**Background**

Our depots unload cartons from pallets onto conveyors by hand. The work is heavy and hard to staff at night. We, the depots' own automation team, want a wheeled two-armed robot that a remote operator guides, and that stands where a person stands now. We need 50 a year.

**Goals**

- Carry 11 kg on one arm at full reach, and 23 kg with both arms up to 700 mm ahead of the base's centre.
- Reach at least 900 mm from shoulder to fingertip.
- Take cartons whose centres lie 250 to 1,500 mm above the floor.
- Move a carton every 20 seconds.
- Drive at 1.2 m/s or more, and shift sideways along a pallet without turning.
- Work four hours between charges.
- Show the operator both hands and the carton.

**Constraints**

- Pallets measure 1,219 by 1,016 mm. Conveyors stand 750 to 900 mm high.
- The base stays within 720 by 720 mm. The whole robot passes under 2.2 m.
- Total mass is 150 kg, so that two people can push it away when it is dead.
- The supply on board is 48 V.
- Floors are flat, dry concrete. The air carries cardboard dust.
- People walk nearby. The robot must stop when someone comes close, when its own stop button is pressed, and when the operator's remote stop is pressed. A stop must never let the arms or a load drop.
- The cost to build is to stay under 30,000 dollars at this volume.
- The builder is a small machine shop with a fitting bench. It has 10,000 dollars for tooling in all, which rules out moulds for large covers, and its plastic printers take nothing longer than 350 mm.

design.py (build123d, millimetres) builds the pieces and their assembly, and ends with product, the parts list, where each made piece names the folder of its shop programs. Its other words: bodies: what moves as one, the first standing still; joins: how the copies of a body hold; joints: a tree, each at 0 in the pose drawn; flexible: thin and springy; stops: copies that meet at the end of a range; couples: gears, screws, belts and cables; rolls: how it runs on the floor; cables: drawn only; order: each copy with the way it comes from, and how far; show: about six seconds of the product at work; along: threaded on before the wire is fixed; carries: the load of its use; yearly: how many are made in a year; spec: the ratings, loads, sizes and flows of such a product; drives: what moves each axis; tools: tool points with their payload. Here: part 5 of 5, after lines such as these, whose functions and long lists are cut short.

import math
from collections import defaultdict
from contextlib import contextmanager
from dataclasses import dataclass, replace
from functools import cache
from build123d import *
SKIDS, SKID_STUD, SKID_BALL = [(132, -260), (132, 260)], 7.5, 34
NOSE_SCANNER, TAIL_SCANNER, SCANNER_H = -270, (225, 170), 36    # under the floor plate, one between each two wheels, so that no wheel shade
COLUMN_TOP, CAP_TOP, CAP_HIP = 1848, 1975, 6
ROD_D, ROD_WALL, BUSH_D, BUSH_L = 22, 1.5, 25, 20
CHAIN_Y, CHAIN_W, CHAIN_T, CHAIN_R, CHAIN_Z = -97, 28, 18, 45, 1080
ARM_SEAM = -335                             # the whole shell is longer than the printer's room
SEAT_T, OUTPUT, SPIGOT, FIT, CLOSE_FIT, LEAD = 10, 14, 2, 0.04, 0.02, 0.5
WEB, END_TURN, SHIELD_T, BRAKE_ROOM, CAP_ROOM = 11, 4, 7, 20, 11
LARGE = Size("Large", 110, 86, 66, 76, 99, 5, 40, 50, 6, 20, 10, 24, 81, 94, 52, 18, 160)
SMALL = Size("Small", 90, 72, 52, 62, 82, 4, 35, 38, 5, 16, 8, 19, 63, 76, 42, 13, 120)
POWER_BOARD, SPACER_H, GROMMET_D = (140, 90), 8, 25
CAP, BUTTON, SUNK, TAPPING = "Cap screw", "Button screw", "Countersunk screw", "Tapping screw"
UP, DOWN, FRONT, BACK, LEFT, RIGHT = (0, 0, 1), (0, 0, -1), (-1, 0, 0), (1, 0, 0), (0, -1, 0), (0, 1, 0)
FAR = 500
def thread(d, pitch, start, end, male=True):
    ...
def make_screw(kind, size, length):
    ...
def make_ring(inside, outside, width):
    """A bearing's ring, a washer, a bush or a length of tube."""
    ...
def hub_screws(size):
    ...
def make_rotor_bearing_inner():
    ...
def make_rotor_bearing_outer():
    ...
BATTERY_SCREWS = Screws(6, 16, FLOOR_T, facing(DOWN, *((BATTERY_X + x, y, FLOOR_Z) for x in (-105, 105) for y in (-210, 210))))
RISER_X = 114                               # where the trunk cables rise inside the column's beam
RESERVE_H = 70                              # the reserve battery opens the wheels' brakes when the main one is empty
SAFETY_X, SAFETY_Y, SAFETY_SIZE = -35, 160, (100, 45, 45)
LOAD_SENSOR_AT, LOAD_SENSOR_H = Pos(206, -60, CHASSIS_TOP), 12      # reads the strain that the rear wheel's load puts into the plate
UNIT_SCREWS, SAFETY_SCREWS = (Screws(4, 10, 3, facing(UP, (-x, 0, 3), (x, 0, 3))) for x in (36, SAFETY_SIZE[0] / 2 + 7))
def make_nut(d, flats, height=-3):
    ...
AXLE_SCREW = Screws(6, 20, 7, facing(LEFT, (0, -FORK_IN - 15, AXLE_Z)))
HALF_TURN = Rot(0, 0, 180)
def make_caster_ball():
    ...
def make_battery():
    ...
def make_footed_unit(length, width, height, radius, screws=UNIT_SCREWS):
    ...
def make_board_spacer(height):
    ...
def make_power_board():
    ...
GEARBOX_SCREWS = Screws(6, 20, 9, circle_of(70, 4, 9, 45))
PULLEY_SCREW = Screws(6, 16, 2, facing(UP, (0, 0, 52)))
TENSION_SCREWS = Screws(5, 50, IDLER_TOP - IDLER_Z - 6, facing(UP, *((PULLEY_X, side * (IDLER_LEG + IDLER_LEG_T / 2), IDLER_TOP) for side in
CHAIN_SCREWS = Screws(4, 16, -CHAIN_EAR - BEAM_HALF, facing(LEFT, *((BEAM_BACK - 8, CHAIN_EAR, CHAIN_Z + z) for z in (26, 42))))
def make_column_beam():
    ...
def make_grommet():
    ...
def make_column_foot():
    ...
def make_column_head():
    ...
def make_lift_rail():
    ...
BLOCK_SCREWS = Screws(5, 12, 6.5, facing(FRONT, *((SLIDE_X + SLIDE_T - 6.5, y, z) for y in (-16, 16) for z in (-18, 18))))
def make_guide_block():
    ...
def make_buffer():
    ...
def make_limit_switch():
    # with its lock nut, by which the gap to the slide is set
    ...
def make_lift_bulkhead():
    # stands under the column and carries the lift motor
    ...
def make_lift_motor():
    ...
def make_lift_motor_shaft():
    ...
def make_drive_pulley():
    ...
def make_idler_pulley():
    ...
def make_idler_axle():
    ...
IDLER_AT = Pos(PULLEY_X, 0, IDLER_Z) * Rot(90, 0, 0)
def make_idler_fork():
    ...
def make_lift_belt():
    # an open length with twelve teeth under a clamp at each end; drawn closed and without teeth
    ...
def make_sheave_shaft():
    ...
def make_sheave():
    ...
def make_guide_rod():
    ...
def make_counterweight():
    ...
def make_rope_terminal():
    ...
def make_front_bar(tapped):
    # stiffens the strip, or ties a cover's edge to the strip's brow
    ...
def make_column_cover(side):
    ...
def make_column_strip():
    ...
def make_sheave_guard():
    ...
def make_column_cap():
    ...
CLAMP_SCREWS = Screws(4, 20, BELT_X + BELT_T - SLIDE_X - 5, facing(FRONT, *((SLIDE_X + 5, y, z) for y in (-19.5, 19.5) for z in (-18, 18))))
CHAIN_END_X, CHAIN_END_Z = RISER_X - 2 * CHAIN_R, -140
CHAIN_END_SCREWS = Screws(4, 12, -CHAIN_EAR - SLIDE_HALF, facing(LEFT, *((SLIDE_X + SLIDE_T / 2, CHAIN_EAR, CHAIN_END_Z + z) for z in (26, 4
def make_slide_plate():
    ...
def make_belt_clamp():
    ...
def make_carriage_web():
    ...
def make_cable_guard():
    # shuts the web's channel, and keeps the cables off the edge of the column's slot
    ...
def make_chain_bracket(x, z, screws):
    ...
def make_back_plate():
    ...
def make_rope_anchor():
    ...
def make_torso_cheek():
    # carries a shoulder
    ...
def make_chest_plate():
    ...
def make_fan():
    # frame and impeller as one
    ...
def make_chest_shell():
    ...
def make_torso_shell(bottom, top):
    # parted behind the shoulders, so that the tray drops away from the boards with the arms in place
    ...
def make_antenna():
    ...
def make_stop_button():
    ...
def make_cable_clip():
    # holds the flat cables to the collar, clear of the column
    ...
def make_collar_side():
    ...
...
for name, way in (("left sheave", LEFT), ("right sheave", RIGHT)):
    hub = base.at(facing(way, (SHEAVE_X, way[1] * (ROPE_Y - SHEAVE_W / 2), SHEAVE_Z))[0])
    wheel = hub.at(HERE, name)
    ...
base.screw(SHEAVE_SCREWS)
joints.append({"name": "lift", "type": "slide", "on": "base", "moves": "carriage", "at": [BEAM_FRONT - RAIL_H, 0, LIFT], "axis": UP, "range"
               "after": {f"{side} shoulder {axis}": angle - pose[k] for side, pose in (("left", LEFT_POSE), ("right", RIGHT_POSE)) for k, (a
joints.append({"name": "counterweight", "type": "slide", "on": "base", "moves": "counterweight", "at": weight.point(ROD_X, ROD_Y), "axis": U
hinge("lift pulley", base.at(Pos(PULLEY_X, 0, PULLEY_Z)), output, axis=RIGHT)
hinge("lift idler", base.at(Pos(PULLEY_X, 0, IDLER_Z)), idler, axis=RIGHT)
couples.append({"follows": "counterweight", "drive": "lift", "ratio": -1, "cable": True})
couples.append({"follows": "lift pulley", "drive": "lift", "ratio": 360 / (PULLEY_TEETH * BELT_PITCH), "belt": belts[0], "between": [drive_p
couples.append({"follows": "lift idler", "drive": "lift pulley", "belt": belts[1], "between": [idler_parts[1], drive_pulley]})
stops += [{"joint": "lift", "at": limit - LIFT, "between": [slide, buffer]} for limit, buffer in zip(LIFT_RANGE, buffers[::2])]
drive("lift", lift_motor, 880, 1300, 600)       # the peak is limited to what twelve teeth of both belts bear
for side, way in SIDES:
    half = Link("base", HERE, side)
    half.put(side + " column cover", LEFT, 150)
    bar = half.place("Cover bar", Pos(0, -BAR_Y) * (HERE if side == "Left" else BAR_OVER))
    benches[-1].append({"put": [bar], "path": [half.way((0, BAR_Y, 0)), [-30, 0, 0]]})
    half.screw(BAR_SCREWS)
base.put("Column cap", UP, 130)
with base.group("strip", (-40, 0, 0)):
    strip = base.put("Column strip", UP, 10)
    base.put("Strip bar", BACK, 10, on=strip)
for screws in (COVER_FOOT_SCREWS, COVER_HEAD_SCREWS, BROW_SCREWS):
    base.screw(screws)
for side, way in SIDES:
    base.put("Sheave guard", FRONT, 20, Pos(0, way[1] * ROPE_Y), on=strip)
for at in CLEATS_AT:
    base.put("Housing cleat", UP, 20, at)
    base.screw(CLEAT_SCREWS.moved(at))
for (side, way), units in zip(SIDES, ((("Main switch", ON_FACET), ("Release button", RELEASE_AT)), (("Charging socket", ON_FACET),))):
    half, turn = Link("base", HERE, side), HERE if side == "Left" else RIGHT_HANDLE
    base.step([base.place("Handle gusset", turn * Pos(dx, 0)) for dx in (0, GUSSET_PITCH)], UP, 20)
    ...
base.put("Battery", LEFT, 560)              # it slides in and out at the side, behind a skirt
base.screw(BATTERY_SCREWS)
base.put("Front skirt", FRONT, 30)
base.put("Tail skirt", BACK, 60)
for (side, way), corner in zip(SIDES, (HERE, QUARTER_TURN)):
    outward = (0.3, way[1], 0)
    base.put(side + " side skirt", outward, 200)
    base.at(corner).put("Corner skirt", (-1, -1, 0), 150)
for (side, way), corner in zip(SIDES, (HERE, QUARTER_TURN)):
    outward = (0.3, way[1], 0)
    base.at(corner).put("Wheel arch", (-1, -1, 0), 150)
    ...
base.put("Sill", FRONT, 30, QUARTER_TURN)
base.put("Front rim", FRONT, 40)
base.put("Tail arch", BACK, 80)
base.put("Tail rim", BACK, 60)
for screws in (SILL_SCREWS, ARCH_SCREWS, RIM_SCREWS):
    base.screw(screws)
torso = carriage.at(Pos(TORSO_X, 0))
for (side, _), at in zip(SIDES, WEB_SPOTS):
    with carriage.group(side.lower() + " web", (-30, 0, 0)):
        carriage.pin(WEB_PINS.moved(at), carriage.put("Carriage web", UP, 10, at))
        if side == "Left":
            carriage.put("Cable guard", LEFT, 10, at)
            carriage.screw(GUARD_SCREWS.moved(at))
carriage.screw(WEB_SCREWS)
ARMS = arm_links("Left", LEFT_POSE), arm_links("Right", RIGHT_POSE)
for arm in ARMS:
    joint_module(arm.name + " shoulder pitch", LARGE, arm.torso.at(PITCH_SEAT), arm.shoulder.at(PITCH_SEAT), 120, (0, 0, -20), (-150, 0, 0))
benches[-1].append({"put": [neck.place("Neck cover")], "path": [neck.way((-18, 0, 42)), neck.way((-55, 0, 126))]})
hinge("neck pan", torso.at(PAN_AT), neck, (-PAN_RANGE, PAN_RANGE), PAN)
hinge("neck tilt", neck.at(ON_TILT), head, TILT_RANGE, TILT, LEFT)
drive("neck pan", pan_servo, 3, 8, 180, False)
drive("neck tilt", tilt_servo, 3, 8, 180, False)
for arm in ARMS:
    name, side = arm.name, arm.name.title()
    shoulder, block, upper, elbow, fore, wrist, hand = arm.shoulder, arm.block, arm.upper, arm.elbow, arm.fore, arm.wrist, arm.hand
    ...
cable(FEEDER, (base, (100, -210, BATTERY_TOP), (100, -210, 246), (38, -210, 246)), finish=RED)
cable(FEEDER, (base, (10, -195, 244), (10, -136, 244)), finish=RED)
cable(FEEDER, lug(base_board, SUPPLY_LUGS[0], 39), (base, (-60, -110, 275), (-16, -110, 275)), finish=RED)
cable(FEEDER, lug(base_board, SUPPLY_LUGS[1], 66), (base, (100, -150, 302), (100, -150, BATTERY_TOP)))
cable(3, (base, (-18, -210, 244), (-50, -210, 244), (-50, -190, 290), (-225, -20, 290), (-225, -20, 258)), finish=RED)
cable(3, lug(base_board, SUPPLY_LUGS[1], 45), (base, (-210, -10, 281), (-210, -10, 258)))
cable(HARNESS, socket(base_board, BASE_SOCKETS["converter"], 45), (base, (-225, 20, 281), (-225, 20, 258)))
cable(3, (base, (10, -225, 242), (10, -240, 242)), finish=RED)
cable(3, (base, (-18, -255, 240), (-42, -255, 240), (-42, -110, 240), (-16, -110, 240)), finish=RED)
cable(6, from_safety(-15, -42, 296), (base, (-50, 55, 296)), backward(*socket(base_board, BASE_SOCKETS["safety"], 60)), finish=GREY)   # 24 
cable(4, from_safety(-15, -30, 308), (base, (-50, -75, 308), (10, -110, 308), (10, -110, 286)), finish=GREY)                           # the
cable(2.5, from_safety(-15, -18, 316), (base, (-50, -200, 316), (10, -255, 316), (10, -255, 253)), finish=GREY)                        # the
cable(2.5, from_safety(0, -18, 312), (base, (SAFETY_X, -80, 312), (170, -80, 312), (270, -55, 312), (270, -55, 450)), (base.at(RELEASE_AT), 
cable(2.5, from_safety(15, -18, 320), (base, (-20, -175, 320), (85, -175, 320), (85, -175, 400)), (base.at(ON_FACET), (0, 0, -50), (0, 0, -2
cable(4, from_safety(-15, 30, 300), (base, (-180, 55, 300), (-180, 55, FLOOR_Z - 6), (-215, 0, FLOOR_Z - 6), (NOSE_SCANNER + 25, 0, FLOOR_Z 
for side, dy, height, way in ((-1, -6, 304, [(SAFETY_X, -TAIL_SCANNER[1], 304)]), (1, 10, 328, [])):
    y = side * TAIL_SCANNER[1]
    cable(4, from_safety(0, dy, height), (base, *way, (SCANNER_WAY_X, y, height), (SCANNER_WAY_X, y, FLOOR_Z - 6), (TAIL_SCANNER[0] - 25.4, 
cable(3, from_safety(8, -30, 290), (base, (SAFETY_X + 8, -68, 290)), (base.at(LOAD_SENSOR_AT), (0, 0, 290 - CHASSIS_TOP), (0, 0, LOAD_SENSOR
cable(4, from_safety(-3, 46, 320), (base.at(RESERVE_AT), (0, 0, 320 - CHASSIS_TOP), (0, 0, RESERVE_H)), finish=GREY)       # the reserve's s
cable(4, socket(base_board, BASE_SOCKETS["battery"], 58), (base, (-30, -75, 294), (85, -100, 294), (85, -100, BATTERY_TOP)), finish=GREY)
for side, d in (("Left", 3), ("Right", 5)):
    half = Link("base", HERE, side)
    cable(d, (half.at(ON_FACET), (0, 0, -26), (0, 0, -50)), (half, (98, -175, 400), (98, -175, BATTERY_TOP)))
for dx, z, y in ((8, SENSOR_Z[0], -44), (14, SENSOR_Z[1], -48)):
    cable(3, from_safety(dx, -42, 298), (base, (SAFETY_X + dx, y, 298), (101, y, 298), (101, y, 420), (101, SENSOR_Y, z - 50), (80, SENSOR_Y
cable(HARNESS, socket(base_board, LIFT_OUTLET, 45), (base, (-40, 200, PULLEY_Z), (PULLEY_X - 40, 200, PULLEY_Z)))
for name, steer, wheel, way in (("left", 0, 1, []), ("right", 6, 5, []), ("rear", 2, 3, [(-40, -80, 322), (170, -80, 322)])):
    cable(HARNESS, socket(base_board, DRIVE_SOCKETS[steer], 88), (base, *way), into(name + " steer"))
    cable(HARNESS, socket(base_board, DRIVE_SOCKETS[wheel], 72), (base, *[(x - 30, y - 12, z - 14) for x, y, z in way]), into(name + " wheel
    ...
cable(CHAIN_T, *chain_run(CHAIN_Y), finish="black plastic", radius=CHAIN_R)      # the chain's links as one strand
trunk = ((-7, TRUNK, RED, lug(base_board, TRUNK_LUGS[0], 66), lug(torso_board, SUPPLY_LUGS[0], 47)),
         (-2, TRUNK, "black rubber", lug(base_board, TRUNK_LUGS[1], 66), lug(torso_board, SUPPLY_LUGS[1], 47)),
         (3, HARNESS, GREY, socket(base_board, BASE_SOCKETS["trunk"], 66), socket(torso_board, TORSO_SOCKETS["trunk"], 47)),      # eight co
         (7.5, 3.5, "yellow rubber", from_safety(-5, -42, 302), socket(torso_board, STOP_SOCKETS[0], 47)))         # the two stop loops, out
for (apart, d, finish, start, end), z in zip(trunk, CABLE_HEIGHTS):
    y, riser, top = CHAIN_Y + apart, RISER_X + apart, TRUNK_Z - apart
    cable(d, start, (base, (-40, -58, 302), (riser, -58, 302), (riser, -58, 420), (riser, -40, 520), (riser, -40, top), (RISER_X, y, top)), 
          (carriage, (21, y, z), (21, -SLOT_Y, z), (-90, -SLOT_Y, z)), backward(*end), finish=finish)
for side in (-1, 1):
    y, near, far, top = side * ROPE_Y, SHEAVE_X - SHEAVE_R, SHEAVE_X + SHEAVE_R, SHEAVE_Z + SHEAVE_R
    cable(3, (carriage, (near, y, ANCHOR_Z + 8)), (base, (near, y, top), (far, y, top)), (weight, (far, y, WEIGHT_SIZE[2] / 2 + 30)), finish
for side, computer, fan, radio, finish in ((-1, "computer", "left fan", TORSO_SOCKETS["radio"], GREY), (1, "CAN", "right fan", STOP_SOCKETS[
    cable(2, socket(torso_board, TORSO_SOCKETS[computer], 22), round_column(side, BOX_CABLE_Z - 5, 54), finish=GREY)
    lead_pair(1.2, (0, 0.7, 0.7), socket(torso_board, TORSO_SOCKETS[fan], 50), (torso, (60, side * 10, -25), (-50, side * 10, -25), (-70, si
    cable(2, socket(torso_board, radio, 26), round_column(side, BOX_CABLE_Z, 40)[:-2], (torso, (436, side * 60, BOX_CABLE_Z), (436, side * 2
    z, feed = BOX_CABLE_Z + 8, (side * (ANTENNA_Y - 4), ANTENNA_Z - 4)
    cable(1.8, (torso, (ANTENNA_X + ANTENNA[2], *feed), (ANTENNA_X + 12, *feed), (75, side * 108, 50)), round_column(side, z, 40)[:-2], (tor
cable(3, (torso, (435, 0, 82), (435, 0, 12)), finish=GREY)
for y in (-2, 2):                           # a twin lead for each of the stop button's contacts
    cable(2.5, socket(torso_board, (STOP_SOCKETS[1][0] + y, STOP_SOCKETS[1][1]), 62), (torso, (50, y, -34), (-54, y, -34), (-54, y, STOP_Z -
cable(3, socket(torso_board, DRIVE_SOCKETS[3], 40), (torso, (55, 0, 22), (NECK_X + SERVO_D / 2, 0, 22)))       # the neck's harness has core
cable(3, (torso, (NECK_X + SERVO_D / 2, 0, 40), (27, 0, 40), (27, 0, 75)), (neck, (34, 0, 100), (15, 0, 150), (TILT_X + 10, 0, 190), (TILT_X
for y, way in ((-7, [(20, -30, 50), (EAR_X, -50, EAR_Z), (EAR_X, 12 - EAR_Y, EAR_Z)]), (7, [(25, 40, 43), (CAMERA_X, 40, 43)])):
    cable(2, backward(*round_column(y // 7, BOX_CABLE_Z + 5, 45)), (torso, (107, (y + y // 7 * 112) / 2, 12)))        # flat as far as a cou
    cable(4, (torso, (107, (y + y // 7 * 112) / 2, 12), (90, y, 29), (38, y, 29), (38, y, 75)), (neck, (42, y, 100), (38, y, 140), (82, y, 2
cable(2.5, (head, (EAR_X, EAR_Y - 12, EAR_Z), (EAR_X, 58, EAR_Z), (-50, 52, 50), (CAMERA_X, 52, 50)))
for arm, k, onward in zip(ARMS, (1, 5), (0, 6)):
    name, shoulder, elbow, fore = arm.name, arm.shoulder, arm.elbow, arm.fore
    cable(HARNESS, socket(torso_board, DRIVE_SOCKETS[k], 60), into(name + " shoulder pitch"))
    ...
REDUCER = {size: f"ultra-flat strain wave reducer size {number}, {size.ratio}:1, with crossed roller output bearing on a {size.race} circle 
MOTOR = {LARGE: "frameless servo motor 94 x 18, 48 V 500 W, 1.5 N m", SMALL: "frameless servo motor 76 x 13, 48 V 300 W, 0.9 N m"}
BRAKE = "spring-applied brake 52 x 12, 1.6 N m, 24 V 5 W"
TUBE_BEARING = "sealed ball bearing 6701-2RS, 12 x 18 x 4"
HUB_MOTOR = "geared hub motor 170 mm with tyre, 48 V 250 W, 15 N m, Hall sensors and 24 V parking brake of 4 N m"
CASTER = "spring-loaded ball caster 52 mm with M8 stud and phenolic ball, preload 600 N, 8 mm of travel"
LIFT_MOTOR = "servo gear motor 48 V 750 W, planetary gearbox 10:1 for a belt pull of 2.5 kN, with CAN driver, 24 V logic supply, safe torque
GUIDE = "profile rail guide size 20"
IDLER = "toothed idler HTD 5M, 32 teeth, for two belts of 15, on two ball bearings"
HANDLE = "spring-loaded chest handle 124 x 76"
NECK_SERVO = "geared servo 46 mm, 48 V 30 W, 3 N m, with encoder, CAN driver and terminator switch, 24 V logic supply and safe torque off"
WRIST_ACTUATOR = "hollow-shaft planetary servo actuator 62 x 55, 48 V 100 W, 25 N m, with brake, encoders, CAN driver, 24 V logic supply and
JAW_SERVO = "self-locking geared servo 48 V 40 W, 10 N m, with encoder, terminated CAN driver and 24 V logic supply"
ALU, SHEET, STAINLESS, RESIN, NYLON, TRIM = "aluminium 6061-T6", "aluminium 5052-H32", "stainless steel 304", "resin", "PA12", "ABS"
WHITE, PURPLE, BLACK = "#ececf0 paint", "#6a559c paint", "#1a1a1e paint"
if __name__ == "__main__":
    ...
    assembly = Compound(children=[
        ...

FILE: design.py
        *[at * make_caster_ball() for at in places["Caster ball"]],  # Caster ball
        *[at * make_battery() for at in places["Battery"]],  # Battery
        *[at * make_footed_unit(52, 52, 58, 25) for at in places["Contactor"]],  # Contactor
        *[at * make_footed_unit(56, 30, 28, 4) for at in places["Main fuse"]],  # Main fuse
        *[at * make_footed_unit(56, 30, 25, 3) for at in places["Precharge relay"]],  # Precharge relay
        *[at * make_footed_unit(58, 64, 30, 3) for at in places["Converter"]],  # Converter
        *[at * make_footed_unit(54, 34, RESERVE_H, 3) for at in places["Reserve battery"]],  # Reserve battery
        *[at * make_footed_unit(*SAFETY_SIZE, 3, SAFETY_SCREWS) for at in places["Safety controller"]],  # Safety controller
        *[at * make_footed_unit(50, 50, SCANNER_H, 24) for at in places["Scanner"]],  # Scanner
        *[at * make_footed_unit(56, 20, LOAD_SENSOR_H, 2) for at in places["Load sensor"]],  # Load sensor
        *[at * make_footed_unit(56, 30, 18, 3) for at in places["Brake resistor"]],  # Brake resistor
        *[at * make_board_spacer(SPACER_H) for at in places["Board spacer"]],  # Board spacer
        *[at * make_board_spacer(BRAKE_ROOM) for at in places["Long board spacer"]],  # Long board spacer
        *[at * make_power_board() for at in places["Power board"]],  # Power board
        *[at * make_power_board() for at in places["Torso board"]],  # Torso board
        *[at * make_column_beam() for at in places["Column beam"]],  # Column beam
        *[at * make_grommet() for at in places["Grommet"]],  # Grommet
        *[at * make_column_foot() for at in places["Column foot"]],  # Column foot
        *[at * make_column_head() for at in places["Column head"]],  # Column head
        *[at * make_lift_rail() for at in places["Lift rail"]],  # Lift rail
        *[at * make_guide_block() for at in places["Guide block"]],  # Guide block
        *[at * make_buffer() for at in places["Buffer"]],  # Buffer
        *[at * make_limit_switch() for at in places["Limit switch"]],  # Limit switch
        *[at * make_lift_bulkhead() for at in places["Lift bulkhead"]],  # Lift bulkhead
        *[at * make_lift_motor() for at in places["Lift motor"]],  # Lift motor
        *[at * make_lift_motor_shaft() for at in places["Lift motor shaft"]],  # Lift motor shaft
        *[at * make_drive_pulley() for at in places["Drive pulley"]],  # Drive pulley
        *[at * make_ring(6.4, 28, 2) for at in places["Pulley washer"]],  # Pulley washer
        *[at * make_idler_pulley() for at in places["Idler pulley"]],  # Idler pulley
        *[at * make_idler_axle() for at in places["Idler axle"]],  # Idler axle
        *[at * make_idler_fork() for at in places["Idler fork"]],  # Idler fork
        *[at * make_lift_belt() for at in places["Lift belt"]],  # Lift belt
        *[at * make_sheave_shaft() for at in places["Sheave shaft"]],  # Sheave shaft
        *[at * make_ring(20.2, 26, 5) for at in places["Sheave spacer"]],  # Sheave spacer
        *[at * make_ring(8.4, 24, 3) for at in places["Sheave washer"]],  # Sheave washer
        *[at * make_ring(8.4, 45, 2) for at in places["Sheave keeper"]],  # Sheave keeper
        *[at * make_ring(20, 27, 12) for at in places["Sheave bearing inner ring"]],  # Sheave bearing inner ring
        *[at * make_ring(27.5, 42, 12) for at in places["Sheave bearing outer ring"]],  # Sheave bearing outer ring
        *[at * make_sheave() for at in places["Sheave"]],  # Sheave
        *[at * make_guide_rod() for at in places["Guide rod"]],  # Guide rod
        *[at * make_ring(ROD_D + 0.2, BUSH_D + FIT, BUSH_L) for at in places["Counterweight bush"]],  # Counterweight bush
        *[at * make_counterweight() for at in places["Counterweight"]],  # Counterweight
        *[at * make_rope_terminal() for at in places["Rope terminal"]],  # Rope terminal
        *[at * make_column_cover("Left") for at in places["Left column cover"]],  # Left column cover
        *[at * make_column_cover("Right") for at in places["Right column cover"]],  # Right column cover
        *[at * make_column_strip() for at in places["Column strip"]],  # Column strip
        *[at * make_front_bar(True) for at in places["Cover bar"]],  # Cover bar
        *[at * make_front_bar(False) for at in places["Strip bar"]],  # Strip bar
        *[at * make_sheave_guard() for at in places["Sheave guard"]],  # Sheave guard
        *[at * make_column_cap() for at in places["Column cap"]],  # Column cap
        *[at * make_slide_plate() for at in places["Slide plate"]],  # Slide plate
        *[at * make_belt_clamp() for at in places["Belt clamp"]],  # Belt clamp
        *[at * make_cable_guard() for at in places["Cable guard"]],  # Cable guard
        *[at * make_carriage_web() for at in places["Carriage web"]],  # Carriage web
        *[at * make_chain_bracket(RISER_X, CHAIN_Z, CHAIN_SCREWS) for at in places["Chain anchor"]],  # Chain anchor
        *[at * make_chain_bracket(CHAIN_END_X, CHAIN_END_Z, CHAIN_END_SCREWS) for at in places["Chain driver"]],  # Chain driver
        *[at * make_back_plate() for at in places["Back plate"]],  # Back plate
        *[at * make_rope_anchor() for at in places["Rope anchor"]],  # Rope anchor
        *[at * make_torso_cheek() for at in places["Torso cheek"]],  # Torso cheek
        *[at * make_chest_plate() for at in places["Chest plate"]],  # Chest plate
        *[at * make_fan() for at in places["Fan"]],  # Fan
        *[at * make_chest_shell() for at in places["Chest shell"]],  # Chest shell
        *[at * make_torso_shell(0.2, FAR) for at in places["Torso hood"]],  # Torso hood
        *[at * make_torso_shell(-FAR, 0) for at in places["Torso tray"]],  # Torso tray
        *[at * make_stop_button() for at in places["Stop button"]],  # Stop button
        *[at * make_nut(22, 26) for at in places["Stop button nut"]],  # Stop button nut
        *[at * make_collar_side() for at in places["Collar side"]],  # Collar side
        *[at * make_collar_back() for at in places["Collar back"]],  # Collar back
        *[at * make_cable_clip() for at in places["Cable clip"]],  # Cable clip
        *[at * make_computer_tray() for at in places["Computer tray"]],  # Computer tray
        *[at * make_computer_lid() for at in places["Computer lid"]],  # Computer lid
        *[at * make_computer() for at in places["Computer"]],  # Computer
        *[at * make_footed_unit(58, 44, 26, 3) for at in places["Radio"]],  # Radio
        *[at * make_antenna() for at in places["Antenna"]],  # Antenna
        *[at * make_neck_servo() for at in places["Neck servo"]],  # Neck servo
        *[at * make_neck_servo_horn() for at in places["Neck servo horn"]],  # Neck servo horn
        *[at * make_neck_arm() for at in places["Neck arm"]],  # Neck arm
        *[at * make_neck_post() for at in places["Neck post"]],  # Neck post
        *[at * make_neck_cover() for at in places["Neck cover"]],  # Neck cover
        *[at * make_head_bracket() for at in places["Head bracket"]],  # Head bracket
        *[at * make_head_shell() for at in places["Head shell"]],  # Head shell
        *[at * make_visor() for at in places["Visor"]],  # Visor
        *[at * make_stereo_camera() for at in places["Stereo camera"]],  # Stereo camera
        *[at * make_side_camera() for at in places["Side camera"]],  # Side camera
        *[at * make_shoulder_beam() for at in places["Shoulder beam"]],  # Shoulder beam
        *[at * make_shoulder_cover() for at in places["Shoulder cover"]],  # Shoulder cover
        *[at * make_pod_plate("Left") for at in places["Left pod plate"]],  # Left pod plate
        *[at * make_pod_plate("Right") for at in places["Right pod plate"]],  # Right pod plate
        *[at * make_pod_cover("Left") for at in places["Left pod cover"]],  # Left pod cover
        *[at * make_pod_cover("Right") for at in places["Right pod cover"]],  # Right pod cover
        *[at * make_shoulder_flange() for at in places["Shoulder flange"]],  # Shoulder flange
        *[at * make_shoulder_cradle() for at in places["Shoulder cradle"]],  # Shoulder cradle
        *[at * make_shoulder_shell("Left") for at in places["Left shoulder shell"]],  # Left shoulder shell
        *[at * make_shoulder_shell("Right") for at in places["Right shoulder shell"]],  # Right shoulder shell
        *[at * make_shoulder_tray() for at in places["Shoulder tray"]],  # Shoulder tray
        *[at * make_arm_flange() for at in places["Arm flange"]],  # Arm flange
        *[at * make_arm_spar() for at in places["Arm spar"]],  # Arm spar
        *[at * make_arm_shell(ARM_SEAM + 0.2, 0) for at in places["Arm shell"]],  # Arm shell
        *[at * make_arm_shell(-FAR, ARM_SEAM) for at in places["Arm end shell"]],  # Arm end shell
        *[at * make_arm_liner(ARM_SEAM + 0.2, 0) for at in places["Arm liner"]],  # Arm liner
        *[at * make_arm_liner(-FAR, ARM_SEAM) for at in places["Arm end liner"]],  # Arm end liner
        *[at * make_elbow_plate("Left") for at in places["Left elbow plate"]],  # Left elbow plate
        *[at * make_elbow_plate("Right") for at in places["Right elbow plate"]],  # Right elbow plate
        *[at * make_elbow_bracket() for at in places["Elbow bracket"]],  # Elbow bracket
        *[at * make_elbow_shell("Left") for at in places["Left elbow shell"]],  # Left elbow shell
        *[at * make_elbow_shell("Right") for at in places["Right elbow shell"]],  # Right elbow shell
        *[at * make_elbow_hood("Left") for at in places["Left elbow hood"]],  # Left elbow hood
        *[at * make_elbow_hood("Right") for at in places["Right elbow hood"]],  # Right elbow hood
        *[at * make_elbow_lid("Left") for at in places["Left elbow lid"]],  # Left elbow lid
        *[at * make_elbow_lid("Right") for at in places["Right elbow lid"]],  # Right elbow lid
        *[at * make_elbow_ring() for at in places["Elbow ring"]],  # Elbow ring
        *[at * make_forearm_flange() for at in places["Forearm flange"]],  # Forearm flange
        *[at * make_drive_cheek() for at in places["Drive cheek"]],  # Drive cheek
        *[at * make_pivot_cheek() for at in places["Pivot cheek"]],  # Pivot cheek
        *[at * make_rotor_bearing_inner() for at in places["Wrist bearing inner ring"]],  # Wrist bearing inner ring
        *[at * make_rotor_bearing_outer() for at in places["Wrist bearing outer ring"]],  # Wrist bearing outer ring
        *[at * make_forearm_shell() for at in places["Forearm shell"]],  # Forearm shell
        *[at * make_forearm_liner() for at in places["Forearm liner"]],  # Forearm liner
        *[at * make_wrist_actuator() for at in places["Wrist actuator"]],  # Wrist actuator
        *[at * make_wrist_actuator_output() for at in places["Wrist actuator output"]],  # Wrist actuator output
        *[at * make_wrist_link() for at in places["Wrist link"]],  # Wrist link
        *[at * make_palm() for at in places["Palm"]],  # Palm
        *[at * make_palm_pad() for at in places["Palm pad"]],  # Palm pad
        *[at * make_jaw_servo() for at in places["Jaw servo"]],  # Jaw servo
        *[at * make_jaw_servo_horn() for at in places["Jaw servo horn"]],  # Jaw servo horn
        *[at * make_jaw() for at in places["Jaw"]],  # Jaw
        *[at * make_jaw_pad() for at in places["Jaw pad"]],  # Jaw pad
        *[at * make_jaw_plate() for at in places["Jaw plate"]],  # Jaw plate
        *[at * make_hand_cover() for at in places["Hand cover"]],  # Hand cover
        *[at * make_hand_plate() for at in places["Hand plate"]],  # Hand plate
        *[at * make_screw(BUTTON, 3, 6) for at in places["Button screw M3x6"]],  # Button screw M3x6
        *[at * make_screw(BUTTON, 4, 6) for at in places["Button screw M4x6"]],  # Button screw M4x6
        *[at * make_screw(BUTTON, 4, 8) for at in places["Button screw M4x8"]],  # Button screw M4x8
        *[at * make_screw(BUTTON, 4, 10) for at in places["Button screw M4x10"]],  # Button screw M4x10
        *[at * make_screw(BUTTON, 4, 12) for at in places["Button screw M4x12"]],  # Button screw M4x12
        *[at * make_screw(BUTTON, 4, 16) for at in places["Button screw M4x16"]],  # Button screw M4x16
        *[at * make_screw(BUTTON, 6, 20) for at in places["Button screw M6x20"]],  # Button screw M6x20
        *[at * make_screw(CAP, 3, 6) for at in places["Cap screw M3x6"]],  # Cap screw M3x6
        *[at * make_screw(CAP, 3, 8) for at in places["Cap screw M3x8"]],  # Cap screw M3x8
        *[at * make_screw(CAP, 3, 10) for at in places["Cap screw M3x10"]],  # Cap screw M3x10
        *[at * make_screw(CAP, 3, 12) for at in places["Cap screw M3x12"]],  # Cap screw M3x12
        *[at * make_screw(CAP, 3, 16) for at in places["Cap screw M3x16"]],  # Cap screw M3x16
        *[at * make_screw(CAP, 3, 20) for at in places["Cap screw M3x20"]],  # Cap screw M3x20
        *[at * make_screw(CAP, 3, 25) for at in places["Cap screw M3x25"]],  # Cap screw M3x25
        *[at * make_screw(CAP, 4, 8) for at in places["Cap screw M4x8"]],  # Cap screw M4x8
        *[at * make_screw(CAP, 4, 10) for at in places["Cap screw M4x10"]],  # Cap screw M4x10
        *[at * make_screw(CAP, 4, 12) for at in places["Cap screw M4x12"]],  # Cap screw M4x12
        *[at * make_screw(CAP, 4, 16) for at in places["Cap screw M4x16"]],  # Cap screw M4x16
        *[at * make_screw(CAP, 4, 20) for at in places["Cap screw M4x20"]],  # Cap screw M4x20
        *[at * make_screw(CAP, 4, 25) for at in places["Cap screw M4x25"]],  # Cap screw M4x25
        *[at * make_screw(CAP, 4, 30) for at in places["Cap screw M4x30"]],  # Cap screw M4x30
        *[at * make_screw(CAP, 4, 35) for at in places["Cap screw M4x35"]],  # Cap screw M4x35
        *[at * make_screw(CAP, 4, 50) for at in places["Cap screw M4x50"]],  # Cap screw M4x50
        *[at * make_screw(CAP, 5, 12) for at in places["Cap screw M5x12"]],  # Cap screw M5x12
        *[at * make_screw(CAP, 5, 16) for at in places["Cap screw M5x16"]],  # Cap screw M5x16
        *[at * make_screw(CAP, 5, 20) for at in places["Cap screw M5x20"]],  # Cap screw M5x20
        *[at * make_screw(CAP, 5, 40) for at in places["Cap screw M5x40"]],  # Cap screw M5x40
        *[at * make_screw(CAP, 5, 50) for at in places["Cap screw M5x50"]],  # Cap screw M5x50
        *[at * make_screw(CAP, 6, 16) for at in places["Cap screw M6x16"]],  # Cap screw M6x16
        *[at * make_screw(CAP, 6, 20) for at in places["Cap screw M6x20"]],  # Cap screw M6x20
        *[at * make_screw(CAP, 6, 30) for at in places["Cap screw M6x30"]],  # Cap screw M6x30
        *[at * make_screw(CAP, 8, 20) for at in places["Cap screw M8x20"]],  # Cap screw M8x20
        *[at * make_screw(CAP, 8, 25) for at in places["Cap screw M8x25"]],  # Cap screw M8x25
        *[at * make_screw(CAP, 8, 40) for at in places["Cap screw M8x40"]],  # Cap screw M8x40
        *[at * make_screw(SUNK, 3, 8) for at in places["Countersunk screw M3x8"]],  # Countersunk screw M3x8
        *[at * make_screw(SUNK, 3, 10) for at in places["Countersunk screw M3x10"]],  # Countersunk screw M3x10
        *[at * make_screw(SUNK, 4, 10) for at in places["Countersunk screw M4x10"]],  # Countersunk screw M4x10
        *[at * make_screw(SUNK, 6, 20) for at in places["Countersunk screw M6x20"]],  # Countersunk screw M6x20
        *[at * make_screw(TAPPING, 3.5, 19) for at in places["Tapping screw 3.5x19"]],  # Tapping screw 3.5x19
    ])

product = {
    "name": "Wheeled two-armed warehouse robot",
    "yearly": 50,
    "pieces": {
        "Clinch nut M3": {"bought": "CLINCH M3"},
        "Clinch nut M4": {"bought": "CLINCH M4"},
        "Nut M4": {"bought": "ISO4032 M4"},
        "Large output bearing outer ring": {"bought": REDUCER[LARGE], "finish": "steel", "grams": 410},
        "Small output bearing outer ring": {"bought": REDUCER[SMALL], "finish": "steel", "grams": 240},
        "Large output seal": {"bought": REDUCER[LARGE], "finish": "black rubber", "grams": 4},
        "Small output seal": {"bought": REDUCER[SMALL], "finish": "black rubber", "grams": 3},
        "Large output bearing inner ring": {"bought": REDUCER[LARGE], "finish": "steel", "grams": 350, "threads": hub_screws(LARGE).threads()},
        "Small output bearing inner ring": {"bought": REDUCER[SMALL], "finish": "steel", "grams": 210, "threads": hub_screws(SMALL).threads()},
        "Dowel pin": {"bought": "ISO2338 4x10"},
        "Frame pin": {"bought": "ISO2338 5x16"},
        "Wave washer": {"bought": "wave spring washer 27 x 31.5 for bearing 6804, 1.5 high free, 30 N at 0.6", "material": "spring steel", "finish": "blackened steel", "grams": 0.5, "flexible": True},
        "Large flexspline": {"bought": REDUCER[LARGE], "finish": "steel", "grams": 85},
        "Small flexspline": {"bought": REDUCER[SMALL], "finish": "steel", "grams": 45},
        "Large circular spline": {"bought": REDUCER[LARGE], "finish": "blackened steel", "grams": 215},
        "Small circular spline": {"bought": REDUCER[SMALL], "finish": "blackened steel", "grams": 105},
        "Large wave generator": {"bought": REDUCER[LARGE], "finish": "steel", "grams": 210},
        "Small wave generator": {"bought": REDUCER[SMALL], "finish": "steel", "grams": 90},
        "Large joint housing": {"folder": "large_joint_housing", "material": ALU, "finish": "black anodised"},
        "Small joint housing": {"folder": "small_joint_housing", "material": ALU, "finish": "black anodised"},
        "Large stator": {"bought": MOTOR[LARGE], "finish": "copper", "grams": 470},
        "Small stator": {"bought": MOTOR[SMALL], "finish": "copper", "grams": 250},
        "Large rotor": {"bought": MOTOR[LARGE], "finish": "steel", "grams": 150},
        "Small rotor": {"bought": MOTOR[SMALL], "finish": "steel", "grams": 80},
        "Large rotor shaft": {"folder": "large_rotor_shaft", "material": "alloy steel 42CrMo4", "finish": "steel"},
        "Small rotor shaft": {"folder": "small_rotor_shaft", "material": "alloy steel 42CrMo4", "finish": "steel"},
        "Rotor bearing inner ring": {"bought": "BEARING 6804"},
        "Rotor bearing outer ring": {"bought": "BEARING 6804"},
        "Large end shield": {"folder": "large_end_shield", "material": ALU, "finish": "aluminium"},
        "Small end shield": {"folder": "small_end_shield", "material": ALU, "finish": "aluminium"},
        "Lead bush": {"bought": "silicone cable bush 6.6 x 7.5 x 9", "finish": "black rubber", "grams": 0.1},
        "Joint brake": {"bought": BRAKE, "finish": "blackened steel", "grams": 130},
        "Brake disc": {"bought": BRAKE, "finish": "steel", "grams": 20},
        "Bearing retainer": {"folder": "bearing_retainer", "material": STAINLESS, "finish": "steel"},
        "Circlip": {"bought": "circlip DIN 471, 20 x 1.2", "material": "spring steel", "finish": "blackened steel", "grams": 1.3, "flexible": True},
        "Encoder hub": {"folder": "encoder_hub", "material": ALU, "finish": "aluminium"},
        "Tube bearing inner ring": {"bought": TUBE_BEARING, "finish": "steel", "grams": 1.2},
        "Tube bearing outer ring": {"bought": TUBE_BEARING, "finish": "steel", "grams": 1.9},
        "Motor encoder ring": {"bought": "two-track nonius magnetic encoder ring 44.5 x 30, 32 pole pairs of 2 mm poles", "finish": "blackened steel", "grams": 13},
        "Output encoder ring": {"bought": "two-track nonius magnetic encoder ring 29 x 12, 32 pole pairs of 1.28 mm poles, absolute to 17 bit", "finish": "blackened steel", "grams": 6},
        "Large cable tube": {"folder": "large_cable_tube", "material": ALU, "finish": "aluminium"},
        "Small cable tube": {"folder": "small_cable_tube", "material": ALU, "finish": "aluminium"},
        "Driver board": {"folder": "driver_board", "material": "FR4", "finish": "green"},
        "Large joint cap": {"folder": "large_joint_cap", "material": ALU, "finish": "black anodised"},
        "Small joint cap": {"folder": "small_joint_cap", "material": ALU, "finish": "black anodised"},
        "Floor plate": {"folder": "floor_plate", "material": ALU, "finish": "aluminium"},
        "Chassis plate": {"folder": "chassis_plate", "material": ALU, "finish": "aluminium"},
        "Deck plate": {"folder": "deck_plate", "material": ALU, "finish": WHITE},
        "Lower post": {"folder": "lower_post", "material": ALU, "finish": "aluminium"},
        "Upper post": {"folder": "upper_post", "material": ALU, "finish": "aluminium"},
        "Buffer post": {"folder": "buffer_post", "material": ALU, "finish": "aluminium"},
        "Front skirt": {"folder": "front_skirt", "material": SHEET, "finish": WHITE},

        "Corner skirt": {"folder": "corner_skirt", "material": SHEET, "finish": WHITE},
        "Left side skirt": {"folder": "left_side_skirt", "material": SHEET, "finish": WHITE},
        "Right side skirt": {"folder": "right_side_skirt", "material": SHEET, "finish": WHITE},
        "Tail skirt": {"folder": "tail_skirt", "material": SHEET, "finish": WHITE},
        "Front rim": {"folder": "front_rim", "material": NYLON, "finish": PURPLE},
        "Left corner rim": {"folder": "left_corner_rim", "material": NYLON, "finish": PURPLE},
        "Right corner rim": {"folder": "right_corner_rim", "material": NYLON, "finish": PURPLE},
        "Left side rim": {"folder": "left_side_rim", "material": TRIM, "finish": PURPLE},
        "Right side rim": {"folder": "right_side_rim", "material": TRIM, "finish": PURPLE},
        "Tail rim": {"folder": "tail_rim", "material": TRIM, "finish": PURPLE},
        "Wheel arch": {"folder": "wheel_arch", "material": TRIM, "finish": PURPLE},
        "Tail arch": {"folder": "tail_arch", "material": TRIM, "finish": PURPLE},
        "Sill": {"folder": "sill", "material": TRIM, "finish": PURPLE},
        "Corner sill": {"folder": "corner_sill", "material": TRIM, "finish": PURPLE},
        "Left foot housing": {"folder": "left_foot_housing", "material": RESIN, "finish": WHITE},
        "Right foot housing": {"folder": "right_foot_housing", "material": RESIN, "finish": WHITE},
        "Handle gusset": {"folder": "handle_gusset", "material": ALU, "finish": "aluminium"},
        "Housing cleat": {"folder": "housing_cleat", "material": ALU, "finish": "aluminium"},
        "Handle": {"bought": HANDLE, "finish": WHITE, "grams": 140},
        "Handle grip": {"bought": HANDLE, "finish": "black plastic", "grams": 30},
        "Main switch": {"bought": "key switch 16 mm, 48 V 2 A, off - on - reset; wakes the battery's management board", "finish": "black plastic", "grams": 20, "threads": thread(16, 1, 0, -12)},
        "Charging socket": {"bought": "charging socket M16, 58 V 15 A, with cap", "finish": "black plastic", "grams": 25, "threads": thread(16, 1, 0, -12)},
        "Release button": {"bought": "flush push button 16 mm, three closing contacts, 24 V", "finish": "steel", "grams": 18, "threads": thread(16, 1, 0, -12)},
        "Panel nut": {"bought": "panel nut M16x1", "finish": "steel", "grams": 3, "threads": thread(16, 1, 0, -3, False)},
        "Fork crown": {"folder": "fork_crown", "material": ALU, "finish": PURPLE},
        "Fork leg": {"folder": "fork_leg", "material": ALU, "finish": PURPLE},
        "Hub motor stator": {"bought": HUB_MOTOR, "finish": "steel", "grams": 1500, "threads": AXLE_SCREW.threads() + AXLE_SCREW.moved(HALF_TURN).threads()},
        "Hub motor rotor": {"bought": HUB_MOTOR, "finish": "black paint", "grams": 1100},
        "Tyre": {"bought": HUB_MOTOR, "finish": "#3c3c40 rubber", "grams": 550},
        "Anti-tip caster": {"bought": CASTER, "finish": "black plastic", "grams": 190, "threads": thread(8, 1.25, 0, SKID_STUD)},
        "Caster ball": {"bought": CASTER, "finish": "black plastic", "grams": 28},
        "Battery": {"bought": "LiFePO4 battery 51.2 V 60 Ah (3.07 kWh), 100 A, with management board, protection and thermistors", "finish": "black plastic", "grams": 23000, "threads": BATTERY_SCREWS.threads()},
        "Contactor": {"bought": "two-channel safety contactor 48 V 100 A, coil 24 V, with mirror contacts", "finish": "black plastic", "grams": 420},
        "Main fuse": {"bought": "fuse block 58 V: 50 A for the drives, 15 A for the converter", "finish": "black plastic", "grams": 70},
        "Precharge relay": {"bought": "precharge module 60 V: relay with 24 V coil, 47 ohm 25 W resistor and 2 A fuse", "finish": "black plastic", "grams": 70},
        "Safety controller": {"bought": "configurable safety controller 24 V: two supply inputs, two-channel and analogue inputs, three delayed power outputs of 6 A, feedback loop, reset and CAN", "finish": "#e0b820 plastic", "grams": 250},
        "Scanner": {"bought": "360 degree laser scanner 50 mm, 24 V 2 W, with outputs for protective fields up to 5 m", "finish": "black plastic", "grams": 110},
        "Load sensor": {"bought": "bolt-on strain sensor, two channels of 4 to 20 mA, 24 V 1 W", "finish": "steel", "grams": 90},
        "Converter": {"bought": "DC/DC converter 48 V to 24 V 480 W, short-circuit proof", "finish": "aluminium", "grams": 280},
        "Reserve battery": {"bought": "lithium reserve battery 24 V 20 Wh, 3 A, with charger, protection and wake input", "finish": "black plastic", "grams": 250},
        "Brake resistor": {"bought": "aluminium-clad braking resistor 10 ohm 50 W with chopper", "finish": "aluminium", "grams": 70},
        "Board spacer": {"bought": "hexagon spacer M3x8, male and female", "finish": "brass", "grams": 1.4, "threads": thread(3, 0.5, -SPACER_H, -SPACER_H - 6) + thread(3, 0.5, 0, -6, False)},
        "Long board spacer": {"bought": "hexagon spacer M3x20, male and female", "finish": "brass", "grams": 3.5, "threads": thread(3, 0.5, -BRAKE_ROOM, -BRAKE_ROOM - 6) + thread(3, 0.5, 0, -6, False)},
        "Power board": {"folder": "power_board", "material": "FR4", "finish": "green"},
        "Torso board": {"folder": "torso_board", "material": "FR4", "finish": "green"},
        "Column beam": {"folder": "column_beam", "material": "aluminium 6063-T6", "finish": "aluminium"},
        "Grommet": {"bought": "rubber cable grommet for a 25 mm hole", "finish": "black rubber", "grams": 2},
        "Column foot": {"folder": "column_foot", "material": ALU, "finish": "aluminium"},
        "Column head": {"folder": "column_head", "material": ALU, "finish": "aluminium"},
        "Lift rail": {"bought": GUIDE, "finish": "steel", "grams": 2900},
        "Guide block": {"bought": GUIDE, "finish": "steel", "grams": 300, "threads": BLOCK_SCREWS.threads()},
        "Buffer": {"bought": "rubber buffer 16 x 25 with M6 stud", "finish": "black rubber", "grams": 15, "threads": thread(6, 1, 0, -10)},
        "Limit switch": {"bought": "inductive limit switch M8x1, 24 V", "finish": "steel", "grams": 20, "threads": thread(8, 1, 0, -10)},
        "Lift bulkhead": {"folder": "lift_bulkhead", "material": ALU, "finish": "aluminium"},
        "Lift motor": {"bought": LIFT_MOTOR, "finish": "black paint", "grams": 4300, "threads": GEARBOX_SCREWS.threads()},
        "Lift motor shaft": {"bought": LIFT_MOTOR, "finish": "steel", "grams": 400, "threads": PULLEY_SCREW.threads()},
        "Drive pulley": {"bought": "toothed pulley HTD 5M, 32 teeth, for two belts of 15, bore 20 with keyway", "finish": "aluminium", "grams": 150},
        "Pulley washer": {"bought": "shaft end washer 6.4 x 28 x 2", "finish": "steel", "grams": 9},
        "Idler pulley": {"bought": IDLER, "finish": "aluminium", "grams": 150},
        "Idler axle": {"bought": IDLER, "finish": "steel", "grams": 130, "threads": TENSION_SCREWS.moved(IDLER_AT.inverse()).threads()},
        "Idler fork": {"folder": "idler_fork", "material": ALU, "finish": "aluminium"},
        "Lift belt": {"bought": "toothed belt HTD 5M, 15 wide, steel cords, cut 3325 long, matched pair", "finish": "black rubber", "grams": 225},
        "Sheave shaft": {"folder": "sheave_shaft", "material": "hardened shaft steel", "finish": "steel"},
        "Sheave spacer": {"bought": "spacer ring 20 x 26 x 5", "finish": "steel", "grams": 8},
        "Sheave washer": {"bought": "shaft end washer 8.4 x 24 x 3", "finish": "steel", "grams": 9},
        "Sheave keeper": {"bought": "penny washer 8.4 x 45 x 2", "finish": "steel", "grams": 24},
        "Sheave bearing inner ring": {"bought": "BEARING 6004"},
        "Sheave bearing outer ring": {"bought": "BEARING 6004"},
        "Sheave": {"folder": "sheave", "material": "acetal (POM)", "finish": "white plastic"},
        "Guide rod": {"folder": "guide_rod", "material": STAINLESS, "finish": "steel"},
        "Counterweight bush": {"bought": "polymer plain bearing 22 x 25 x 20", "finish": "grey plastic", "grams": 3},
        "Counterweight": {"folder": "counterweight", "material": "mild steel S235", "finish": "zinc steel"},
        "Rope terminal": {"bought": "swaged stud terminal M6 for 3 mm wire rope", "finish": "steel", "grams": 15, "threads": thread(6, 1, 0, -12)},
        "Left column cover": {"folder": "left_column_cover", "material": SHEET, "finish": WHITE},
        "Right column cover": {"folder": "right_column_cover", "material": SHEET, "finish": WHITE},
        "Column strip": {"folder": "column_strip", "material": SHEET, "finish": WHITE},
        "Cover bar": {"folder": "cover_bar", "material": ALU, "finish": "aluminium"},
        "Strip bar": {"folder": "strip_bar", "material": ALU, "finish": "aluminium"},
        "Sheave guard": {"folder": "sheave_guard", "material": RESIN, "finish": WHITE},
        "Column cap": {"folder": "column_cap", "material": RESIN, "finish": WHITE},
        "Slide plate": {"folder": "slide_plate", "material": ALU, "finish": "aluminium"},
        "Belt clamp": {"bought": "toothed belt clamp plate HTD 5M, 12 teeth, for 32 of width", "finish": "aluminium", "grams": 60, "threads": CLAMP_SCREWS.threads()},
        "Carriage web": {"folder": "carriage_web", "material": ALU, "finish": "black anodised"},
        "Cable guard": {"folder": "cable_guard", "material": NYLON, "finish": "black plastic"},
        "Chain anchor": {"bought": "end bracket for a cable chain 18 x 28, fixed end", "finish": "black plastic", "grams": 15},
        "Chain driver": {"bought": "end bracket for a cable chain 18 x 28, moving end", "finish": "black plastic", "grams": 15},
        "Back plate": {"folder": "back_plate", "material": ALU, "finish": "aluminium"},
        "Rope anchor": {"bought": "rope anchor 16 x 16, tapped M6, with swaged 3 mm wire rope", "finish": "steel", "grams": 22, "threads": thread(6, 1, 0, 8, False)},
        "Torso cheek": {"folder": "torso_cheek", "material": ALU, "finish": "aluminium"},
        "Chest plate": {"folder": "chest_plate", "material": ALU, "finish": "aluminium"},
        "Fan": {"bought": "fan 40 x 10, 24 V 1.5 W", "finish": "black plastic", "grams": 18},
        "Chest shell": {"folder": "chest_shell", "material": RESIN, "finish": WHITE},
        "Torso hood": {"folder": "torso_hood", "material": RESIN, "finish": WHITE},
        "Torso tray": {"folder": "torso_tray", "material": RESIN, "finish": WHITE},
        "Stop button": {"bought": "emergency stop button 22 mm, two opening contacts, 24 V", "finish": "#c8281e plastic", "grams": 45, "threads": thread(22, 1, 0, -12)},
        "Stop button nut": {"bought": "panel nut M22x1", "finish": "black plastic", "grams": 3, "threads": thread(22, 1, 0, -3, False)},
        "Collar side": {"folder": "collar_side", "material": SHEET, "finish": WHITE},
        "Collar back": {"folder": "collar_back", "material": SHEET, "finish": WHITE},
        "Cable clip": {"bought": "self-adhesive clip for flat cables, 28 wide", "material": "PA6", "finish": "black plastic", "grams": 1},
        "Computer tray": {"folder": "computer_tray", "material": SHEET, "finish": WHITE},
        "Computer lid": {"folder": "computer_lid", "material": SHEET, "finish": WHITE},
        "Computer": {"bought": "fanless computer with graphics module, four terminated CAN ports and USB, 24 V 60 W", "finish": "black paint", "grams": 1100},
        "Radio": {"bought": "wireless router with radio stop receiver, 24 V 6 W, an SMA antenna socket for each", "finish": "black plastic", "grams": 120},
        "Antenna": {"bought": "self-adhesive flat dipole antenna 64 x 14 for 0.9, 2.4 and 5 GHz, with 1 m of coaxial cable and SMA plug", "finish": "black plastic", "grams": 3},
        "Neck servo": {"bought": NECK_SERVO, "finish": "black plastic", "grams": 190, "threads": SERVO_SCREWS.threads() + SERVO_BACK_SCREWS.threads()},
        "Neck servo horn": {"bought": NECK_SERVO, "finish": "aluminium", "grams": 30, "threads": HORN_SCREWS.threads()},
        "Neck arm": {"folder": "neck_arm", "material": ALU, "finish": "aluminium"},
        "Neck post": {"folder": "neck_post", "material": SHEET, "finish": "black anodised"},
        "Neck cover": {"folder": "neck_cover", "material": NYLON, "finish": BLACK},
        "Head bracket": {"folder": "head_bracket", "material": SHEET, "finish": "black anodised"},
        "Head shell": {"folder": "head_shell", "material": RESIN, "finish": WHITE},
        "Visor": {"folder": "visor", "material": "acrylic", "finish": "#101014 plastic"},
        "Stereo camera": {"bought": "stereo depth camera with inertial unit, USB 5 V 3 W", "finish": "black paint", "grams": 90},
        "Side camera": {"bought": "wide-angle camera 20 mm, USB 5 V 1 W", "finish": "black plastic", "grams": 12},
        "Shoulder beam": {"folder": "shoulder_beam", "material": ALU, "finish": "aluminium"},
        "Shoulder cover": {"folder": "shoulder_cover", "material": NYLON, "finish": PURPLE},
        "Left pod plate": {"folder": "left_pod_plate", "material": ALU, "finish": PURPLE},
        "Right pod plate": {"folder": "right_pod_plate", "material": ALU, "finish": PURPLE},
        "Left pod cover": {"folder": "left_pod_cover", "material": NYLON, "finish": WHITE},
        "Right pod cover": {"folder": "right_pod_cover", "material": NYLON, "finish": WHITE},
        "Shoulder flange": {"folder": "shoulder_flange", "material": ALU, "finish": "aluminium"},
        "Shoulder cradle": {"folder": "shoulder_cradle", "material": ALU, "finish": "aluminium"},
        "Left shoulder shell": {"folder": "left_shoulder_shell", "material": NYLON, "finish": WHITE},
        "Right shoulder shell": {"folder": "right_shoulder_shell", "material": NYLON, "finish": WHITE},
        "Shoulder tray": {"folder": "shoulder_tray", "material": NYLON, "finish": PURPLE},
        "Arm flange": {"folder": "arm_flange", "material": ALU, "finish": "aluminium"},
        "Arm spar": {"folder": "arm_spar", "material": ALU, "finish": "aluminium"},
        "Arm shell": {"folder": "arm_shell", "material": NYLON, "finish": WHITE},
        "Arm end shell": {"folder": "arm_end_shell", "material": NYLON, "finish": WHITE},
        "Arm liner": {"folder": "arm_liner", "material": NYLON, "finish": PURPLE},
        "Arm end liner": {"folder": "arm_end_liner", "material": NYLON, "finish": PURPLE},
        "Left elbow plate": {"folder": "left_elbow_plate", "material": ALU, "finish": "aluminium"},
        "Right elbow plate": {"folder": "right_elbow_plate", "material": ALU, "finish": "aluminium"},
        "Elbow bracket": {"folder": "elbow_bracket", "material": ALU, "finish": "aluminium"},
        "Left elbow shell": {"folder": "left_elbow_shell", "material": NYLON, "finish": WHITE},
        "Right elbow shell": {"folder": "right_elbow_shell", "material": NYLON, "finish": WHITE},
        "Left elbow hood": {"folder": "left_elbow_hood", "material": NYLON, "finish": WHITE},
        "Right elbow hood": {"folder": "right_elbow_hood", "material": NYLON, "finish": WHITE},
        "Left elbow lid": {"folder": "left_elbow_lid", "material": NYLON, "finish": PURPLE},
        "Right elbow lid": {"folder": "right_elbow_lid", "material": NYLON, "finish": PURPLE},
        "Elbow ring": {"folder": "elbow_ring", "material": NYLON, "finish": PURPLE},
        "Forearm flange": {"folder": "forearm_flange", "material": ALU, "finish": "aluminium"},
        "Drive cheek": {"folder": "drive_cheek", "material": ALU, "finish": "black anodised"},
        "Pivot cheek": {"folder": "pivot_cheek", "material": ALU, "finish": "black anodised"},
        "Wrist bearing inner ring": {"bought": "BEARING 6804"},
        "Wrist bearing outer ring": {"bought": "BEARING 6804"},
        "Forearm shell": {"folder": "forearm_shell", "material": NYLON, "finish": WHITE},
        "Forearm liner": {"folder": "forearm_liner", "material": NYLON, "finish": PURPLE},
        "Wrist actuator": {"bought": WRIST_ACTUATOR, "finish": "black paint", "grams": 480, "threads": ACTUATOR_SCREWS.threads()},
        "Wrist actuator output": {"bought": WRIST_ACTUATOR, "finish": "steel", "grams": 120, "threads": ACTUATOR_HORN_SCREWS.threads()},
        "Wrist link": {"folder": "wrist_link", "material": ALU, "finish": "black anodised"},
        "Palm": {"folder": "palm", "material": ALU, "finish": "black anodised"},
        "Palm pad": {"folder": "palm_pad", "material": "rubber NBR", "finish": "black rubber"},
        "Jaw servo": {"bought": JAW_SERVO, "finish": "black plastic", "grams": 210, "threads": JAW_SERVO_SCREWS.threads() + HAND_COVER_SCREWS.threads()},
        "Jaw servo horn": {"bought": JAW_SERVO, "finish": "aluminium", "grams": 30, "threads": JAW_SCREWS.threads()},
        "Jaw": {"folder": "jaw", "material": NYLON, "finish": BLACK},
        "Jaw pad": {"folder": "jaw_pad", "material": "rubber NBR", "finish": "black rubber"},
        "Jaw plate": {"folder": "jaw_plate", "material": NYLON, "finish": WHITE},
        "Hand cover": {"folder": "hand_cover", "material": NYLON, "finish": BLACK},
        "Hand plate": {"folder": "hand_plate", "material": NYLON, "finish": WHITE},
        "Button screw M3x6": {"bought": "ISO7380 M3x6"},
        "Button screw M4x6": {"bought": "ISO7380 M4x6"},
        "Button screw M4x8": {"bought": "ISO7380 M4x8"},
        "Button screw M4x10": {"bought": "ISO7380 M4x10"},
        "Button screw M4x12": {"bought": "ISO7380 M4x12"},
        "Button screw M4x16": {"bought": "ISO7380 M4x16"},
        "Button screw M6x20": {"bought": "ISO7380 M6x20"},
        "Cap screw M3x6": {"bought": "ISO4762 M3x6"},
        "Cap screw M3x8": {"bought": "ISO4762 M3x8"},
        "Cap screw M3x10": {"bought": "ISO4762 M3x10"},
        "Cap screw M3x12": {"bought": "ISO4762 M3x12"},
        "Cap screw M3x16": {"bought": "ISO4762 M3x16"},
        "Cap screw M3x20": {"bought": "ISO4762 M3x20"},
        "Cap screw M3x25": {"bought": "ISO4762 M3x25"},
        "Cap screw M4x8": {"bought": "ISO4762 M4x8"},
        "Cap screw M4x10": {"bought": "ISO4762 M4x10"},
        "Cap screw M4x12": {"bought": "ISO4762 M4x12"},
        "Cap screw M4x16": {"bought": "ISO4762 M4x16"},
        "Cap screw M4x20": {"bought": "ISO4762 M4x20"},
        "Cap screw M4x25": {"bought": "ISO4762 M4x25"},
        "Cap screw M4x30": {"bought": "ISO4762 M4x30"},
        "Cap screw M4x35": {"bought": "ISO4762 M4x35"},
        "Cap screw M4x50": {"bought": "ISO4762 M4x50"},
        "Cap screw M5x12": {"bought": "ISO4762 M5x12"},
        "Cap screw M5x16": {"bought": "ISO4762 M5x16"},
        "Cap screw M5x20": {"bought": "ISO4762 M5x20"},
        "Cap screw M5x40": {"bought": "ISO4762 M5x40"},
        "Cap screw M5x50": {"bought": "ISO4762 M5x50"},
        "Cap screw M6x16": {"bought": "ISO4762 M6x16"},
        "Cap screw M6x20": {"bought": "ISO4762 M6x20"},
        "Cap screw M6x30": {"bought": "ISO4762 M6x30"},
        "Cap screw M8x20": {"bought": "ISO4762 M8x20"},
        "Cap screw M8x25": {"bought": "ISO4762 M8x25"},
        "Cap screw M8x40": {"bought": "ISO4762 M8x40"},
        "Countersunk screw M3x8": {"bought": "ISO10642 M3x8"},
        "Countersunk screw M3x10": {"bought": "ISO10642 M3x10"},
        "Countersunk screw M4x10": {"bought": "ISO10642 M4x10"},
        "Countersunk screw M6x20": {"bought": "ISO10642 M6x20"},
        "Tapping screw 3.5x19": {"bought": "TAPPING 3.5x19"},
    },
    "bodies": dict(bodies),
    "joins": joins,
    "joints": joints,
    "stops": stops,
    "couples": couples,
    "drives": drives,
    "tools": tools,
    "carries": [{"on": [tool["on"] for tool in tools], "newtons": 226}],
    "rolls": {"along": FRONT, "wheels": wheels + casters},
    # Supply: battery 51.2 V, 100 A, woken by the main switch and charged through the socket (15 A), both on its management board.
    # Drive rail, 48 V 50 A: battery, main fuse, contactor, power board; the trunk's two cores take it through the cable chain to the torso board.
    #   It feeds power stages only, so its standing load is 15 mA. The precharge relay fills its 4 mF through 47 ohm (1.1 A) to within 1 V in a second;
    #   the contactor closes once the drivers read it within 2 V of the battery.
    #   Each outlet has a blade fuse, and all but the neck's an XT60 plug and 2.5 mm2 cores.
    #   Power board: 15 A for each steering and wheel driver, 25 A for the lift motor (20 A at its peak).
    #   Torso board: 3 A for the neck servos, and two of 25 A an arm: one for A1 (11 A, 19 at its peak); one chained from A2 to A5 (A2 and A4 together 17 A,
    #   29 at their peaks), which the controller holds to 20 A lasting.
    #   Each driver feeds its motor's phases and brake, reads the two encoder rings or a hub motor's Hall sensors, and has a branch of 0.75 mm2, fused at 7 A:
    #   at A2 for the braking resistor (5.8 A), at A5 for both wrist actuators. The jaw servo hangs on the wrist yaw actuator's fused outlet.
    #   The hub motors' cables pass down the steering shafts. The drivers are alike everywhere, so some pads and sockets stay empty.
    # Control rail, 24 V 20 A, loaded with 9 A: converter, on a fuse of its own ahead of the contactor, into an XT60 plug. It alone feeds every drive's logic
    #   and encoders, which stay alive through a stop, and it turns no motor but the fans.
    #   Power board: 8 A for the safety controller with its three scanners and the load sensor, 1 A for the base's drives, 6.3 A for the control trunk.
    #   Torso board: 4 A computer, 1 A radio, 0.5 A each fan, 1 A each arm's logic, 0.5 A the neck's. The cameras hang on the computer's USB.
    #   Two coaxial cables join the radio to its antennas under the hood.
    # CAN, 1 Mbit/s: four lines from the computer, to the base, each arm and the neck. Each passes from node to node without a stub and is terminated at both ends.
    # Safe rails, 24 V: three outputs of the safety controller, for wheels and steering (fused at 2 A), the lift (1 A), and arms and neck (4 A).
    #   One is a core of every harness, and it alone lifts the brakes and enables the gate drivers, or the safe torque off inputs of the bought drives.
    # Stop: the controller's two loops run in series through the stop button and the radio's stop contacts. When one opens, or a scanner sees someone near,
    #   the wheels ramp down (2.2 s at most) while lift, arms and neck stop at once and lose their safe rails; then the contactor and the wheels' safe rail drop.
    #   Its other inputs: the contactor's mirror contacts; both limit switches, inside which it holds the lift to 50 mm/s; the load sensor; the main switch, which resets it.
    #   While the release button is held, only the wheels' safe rail is live, with the contactor open: the robot can be pushed, and arms and lift stay braked.
    #   With the main battery empty, the button's third contact wakes the reserve battery, which feeds the safety controller's second supply input
    #   and through it the wheels' safe rail. It sleeps when the button is let go, and charges from the control rail with 0.1 A.
    #   A bar through a fork's tommy hole swivels its wheel.
    "cables": cables,
    "order": benches[0],
    "show": [
        {"move": {"roll": 250, "lift": 130, "neck pan": 6, "neck tilt": -14, "left jaw": 45, "right jaw": 45,
                  "left shoulder pitch": 12, "left shoulder roll": -9, "left arm twist": 36, "left elbow": -22, "left forearm twist": -15, "left wrist pitch": -25, "left wrist yaw": 9,
                  "right shoulder pitch": 29, "right shoulder roll": 1, "right arm twist": 28, "right elbow": -32, "right forearm twist": -13, "right wrist pitch": 13, "right wrist yaw": 4}, "seconds": 1.8},
        {"move": {"lift": 30, "left jaw": 0, "right jaw": 0, "left arm twist": 8, "right arm twist": 0, "left wrist pitch": -45, "right wrist pitch": -7}, "seconds": 1},
        {"move": {"roll": 0, "lift": 600, "neck tilt": -26, "left shoulder pitch": -2, "right shoulder pitch": 15, "left elbow": 0, "right elbow": -10, "left wrist yaw": 0, "right wrist yaw": -5}, "seconds": 2},
        {"move": {"left steer": -45, "right steer": 45, "rear steer": 90, "neck pan": 60, "lift": 300}, "seconds": 1.2},
    ],
    "spec": {"grams": 150000, "size": [None, None, CAP_TOP], "volts": 48},
}
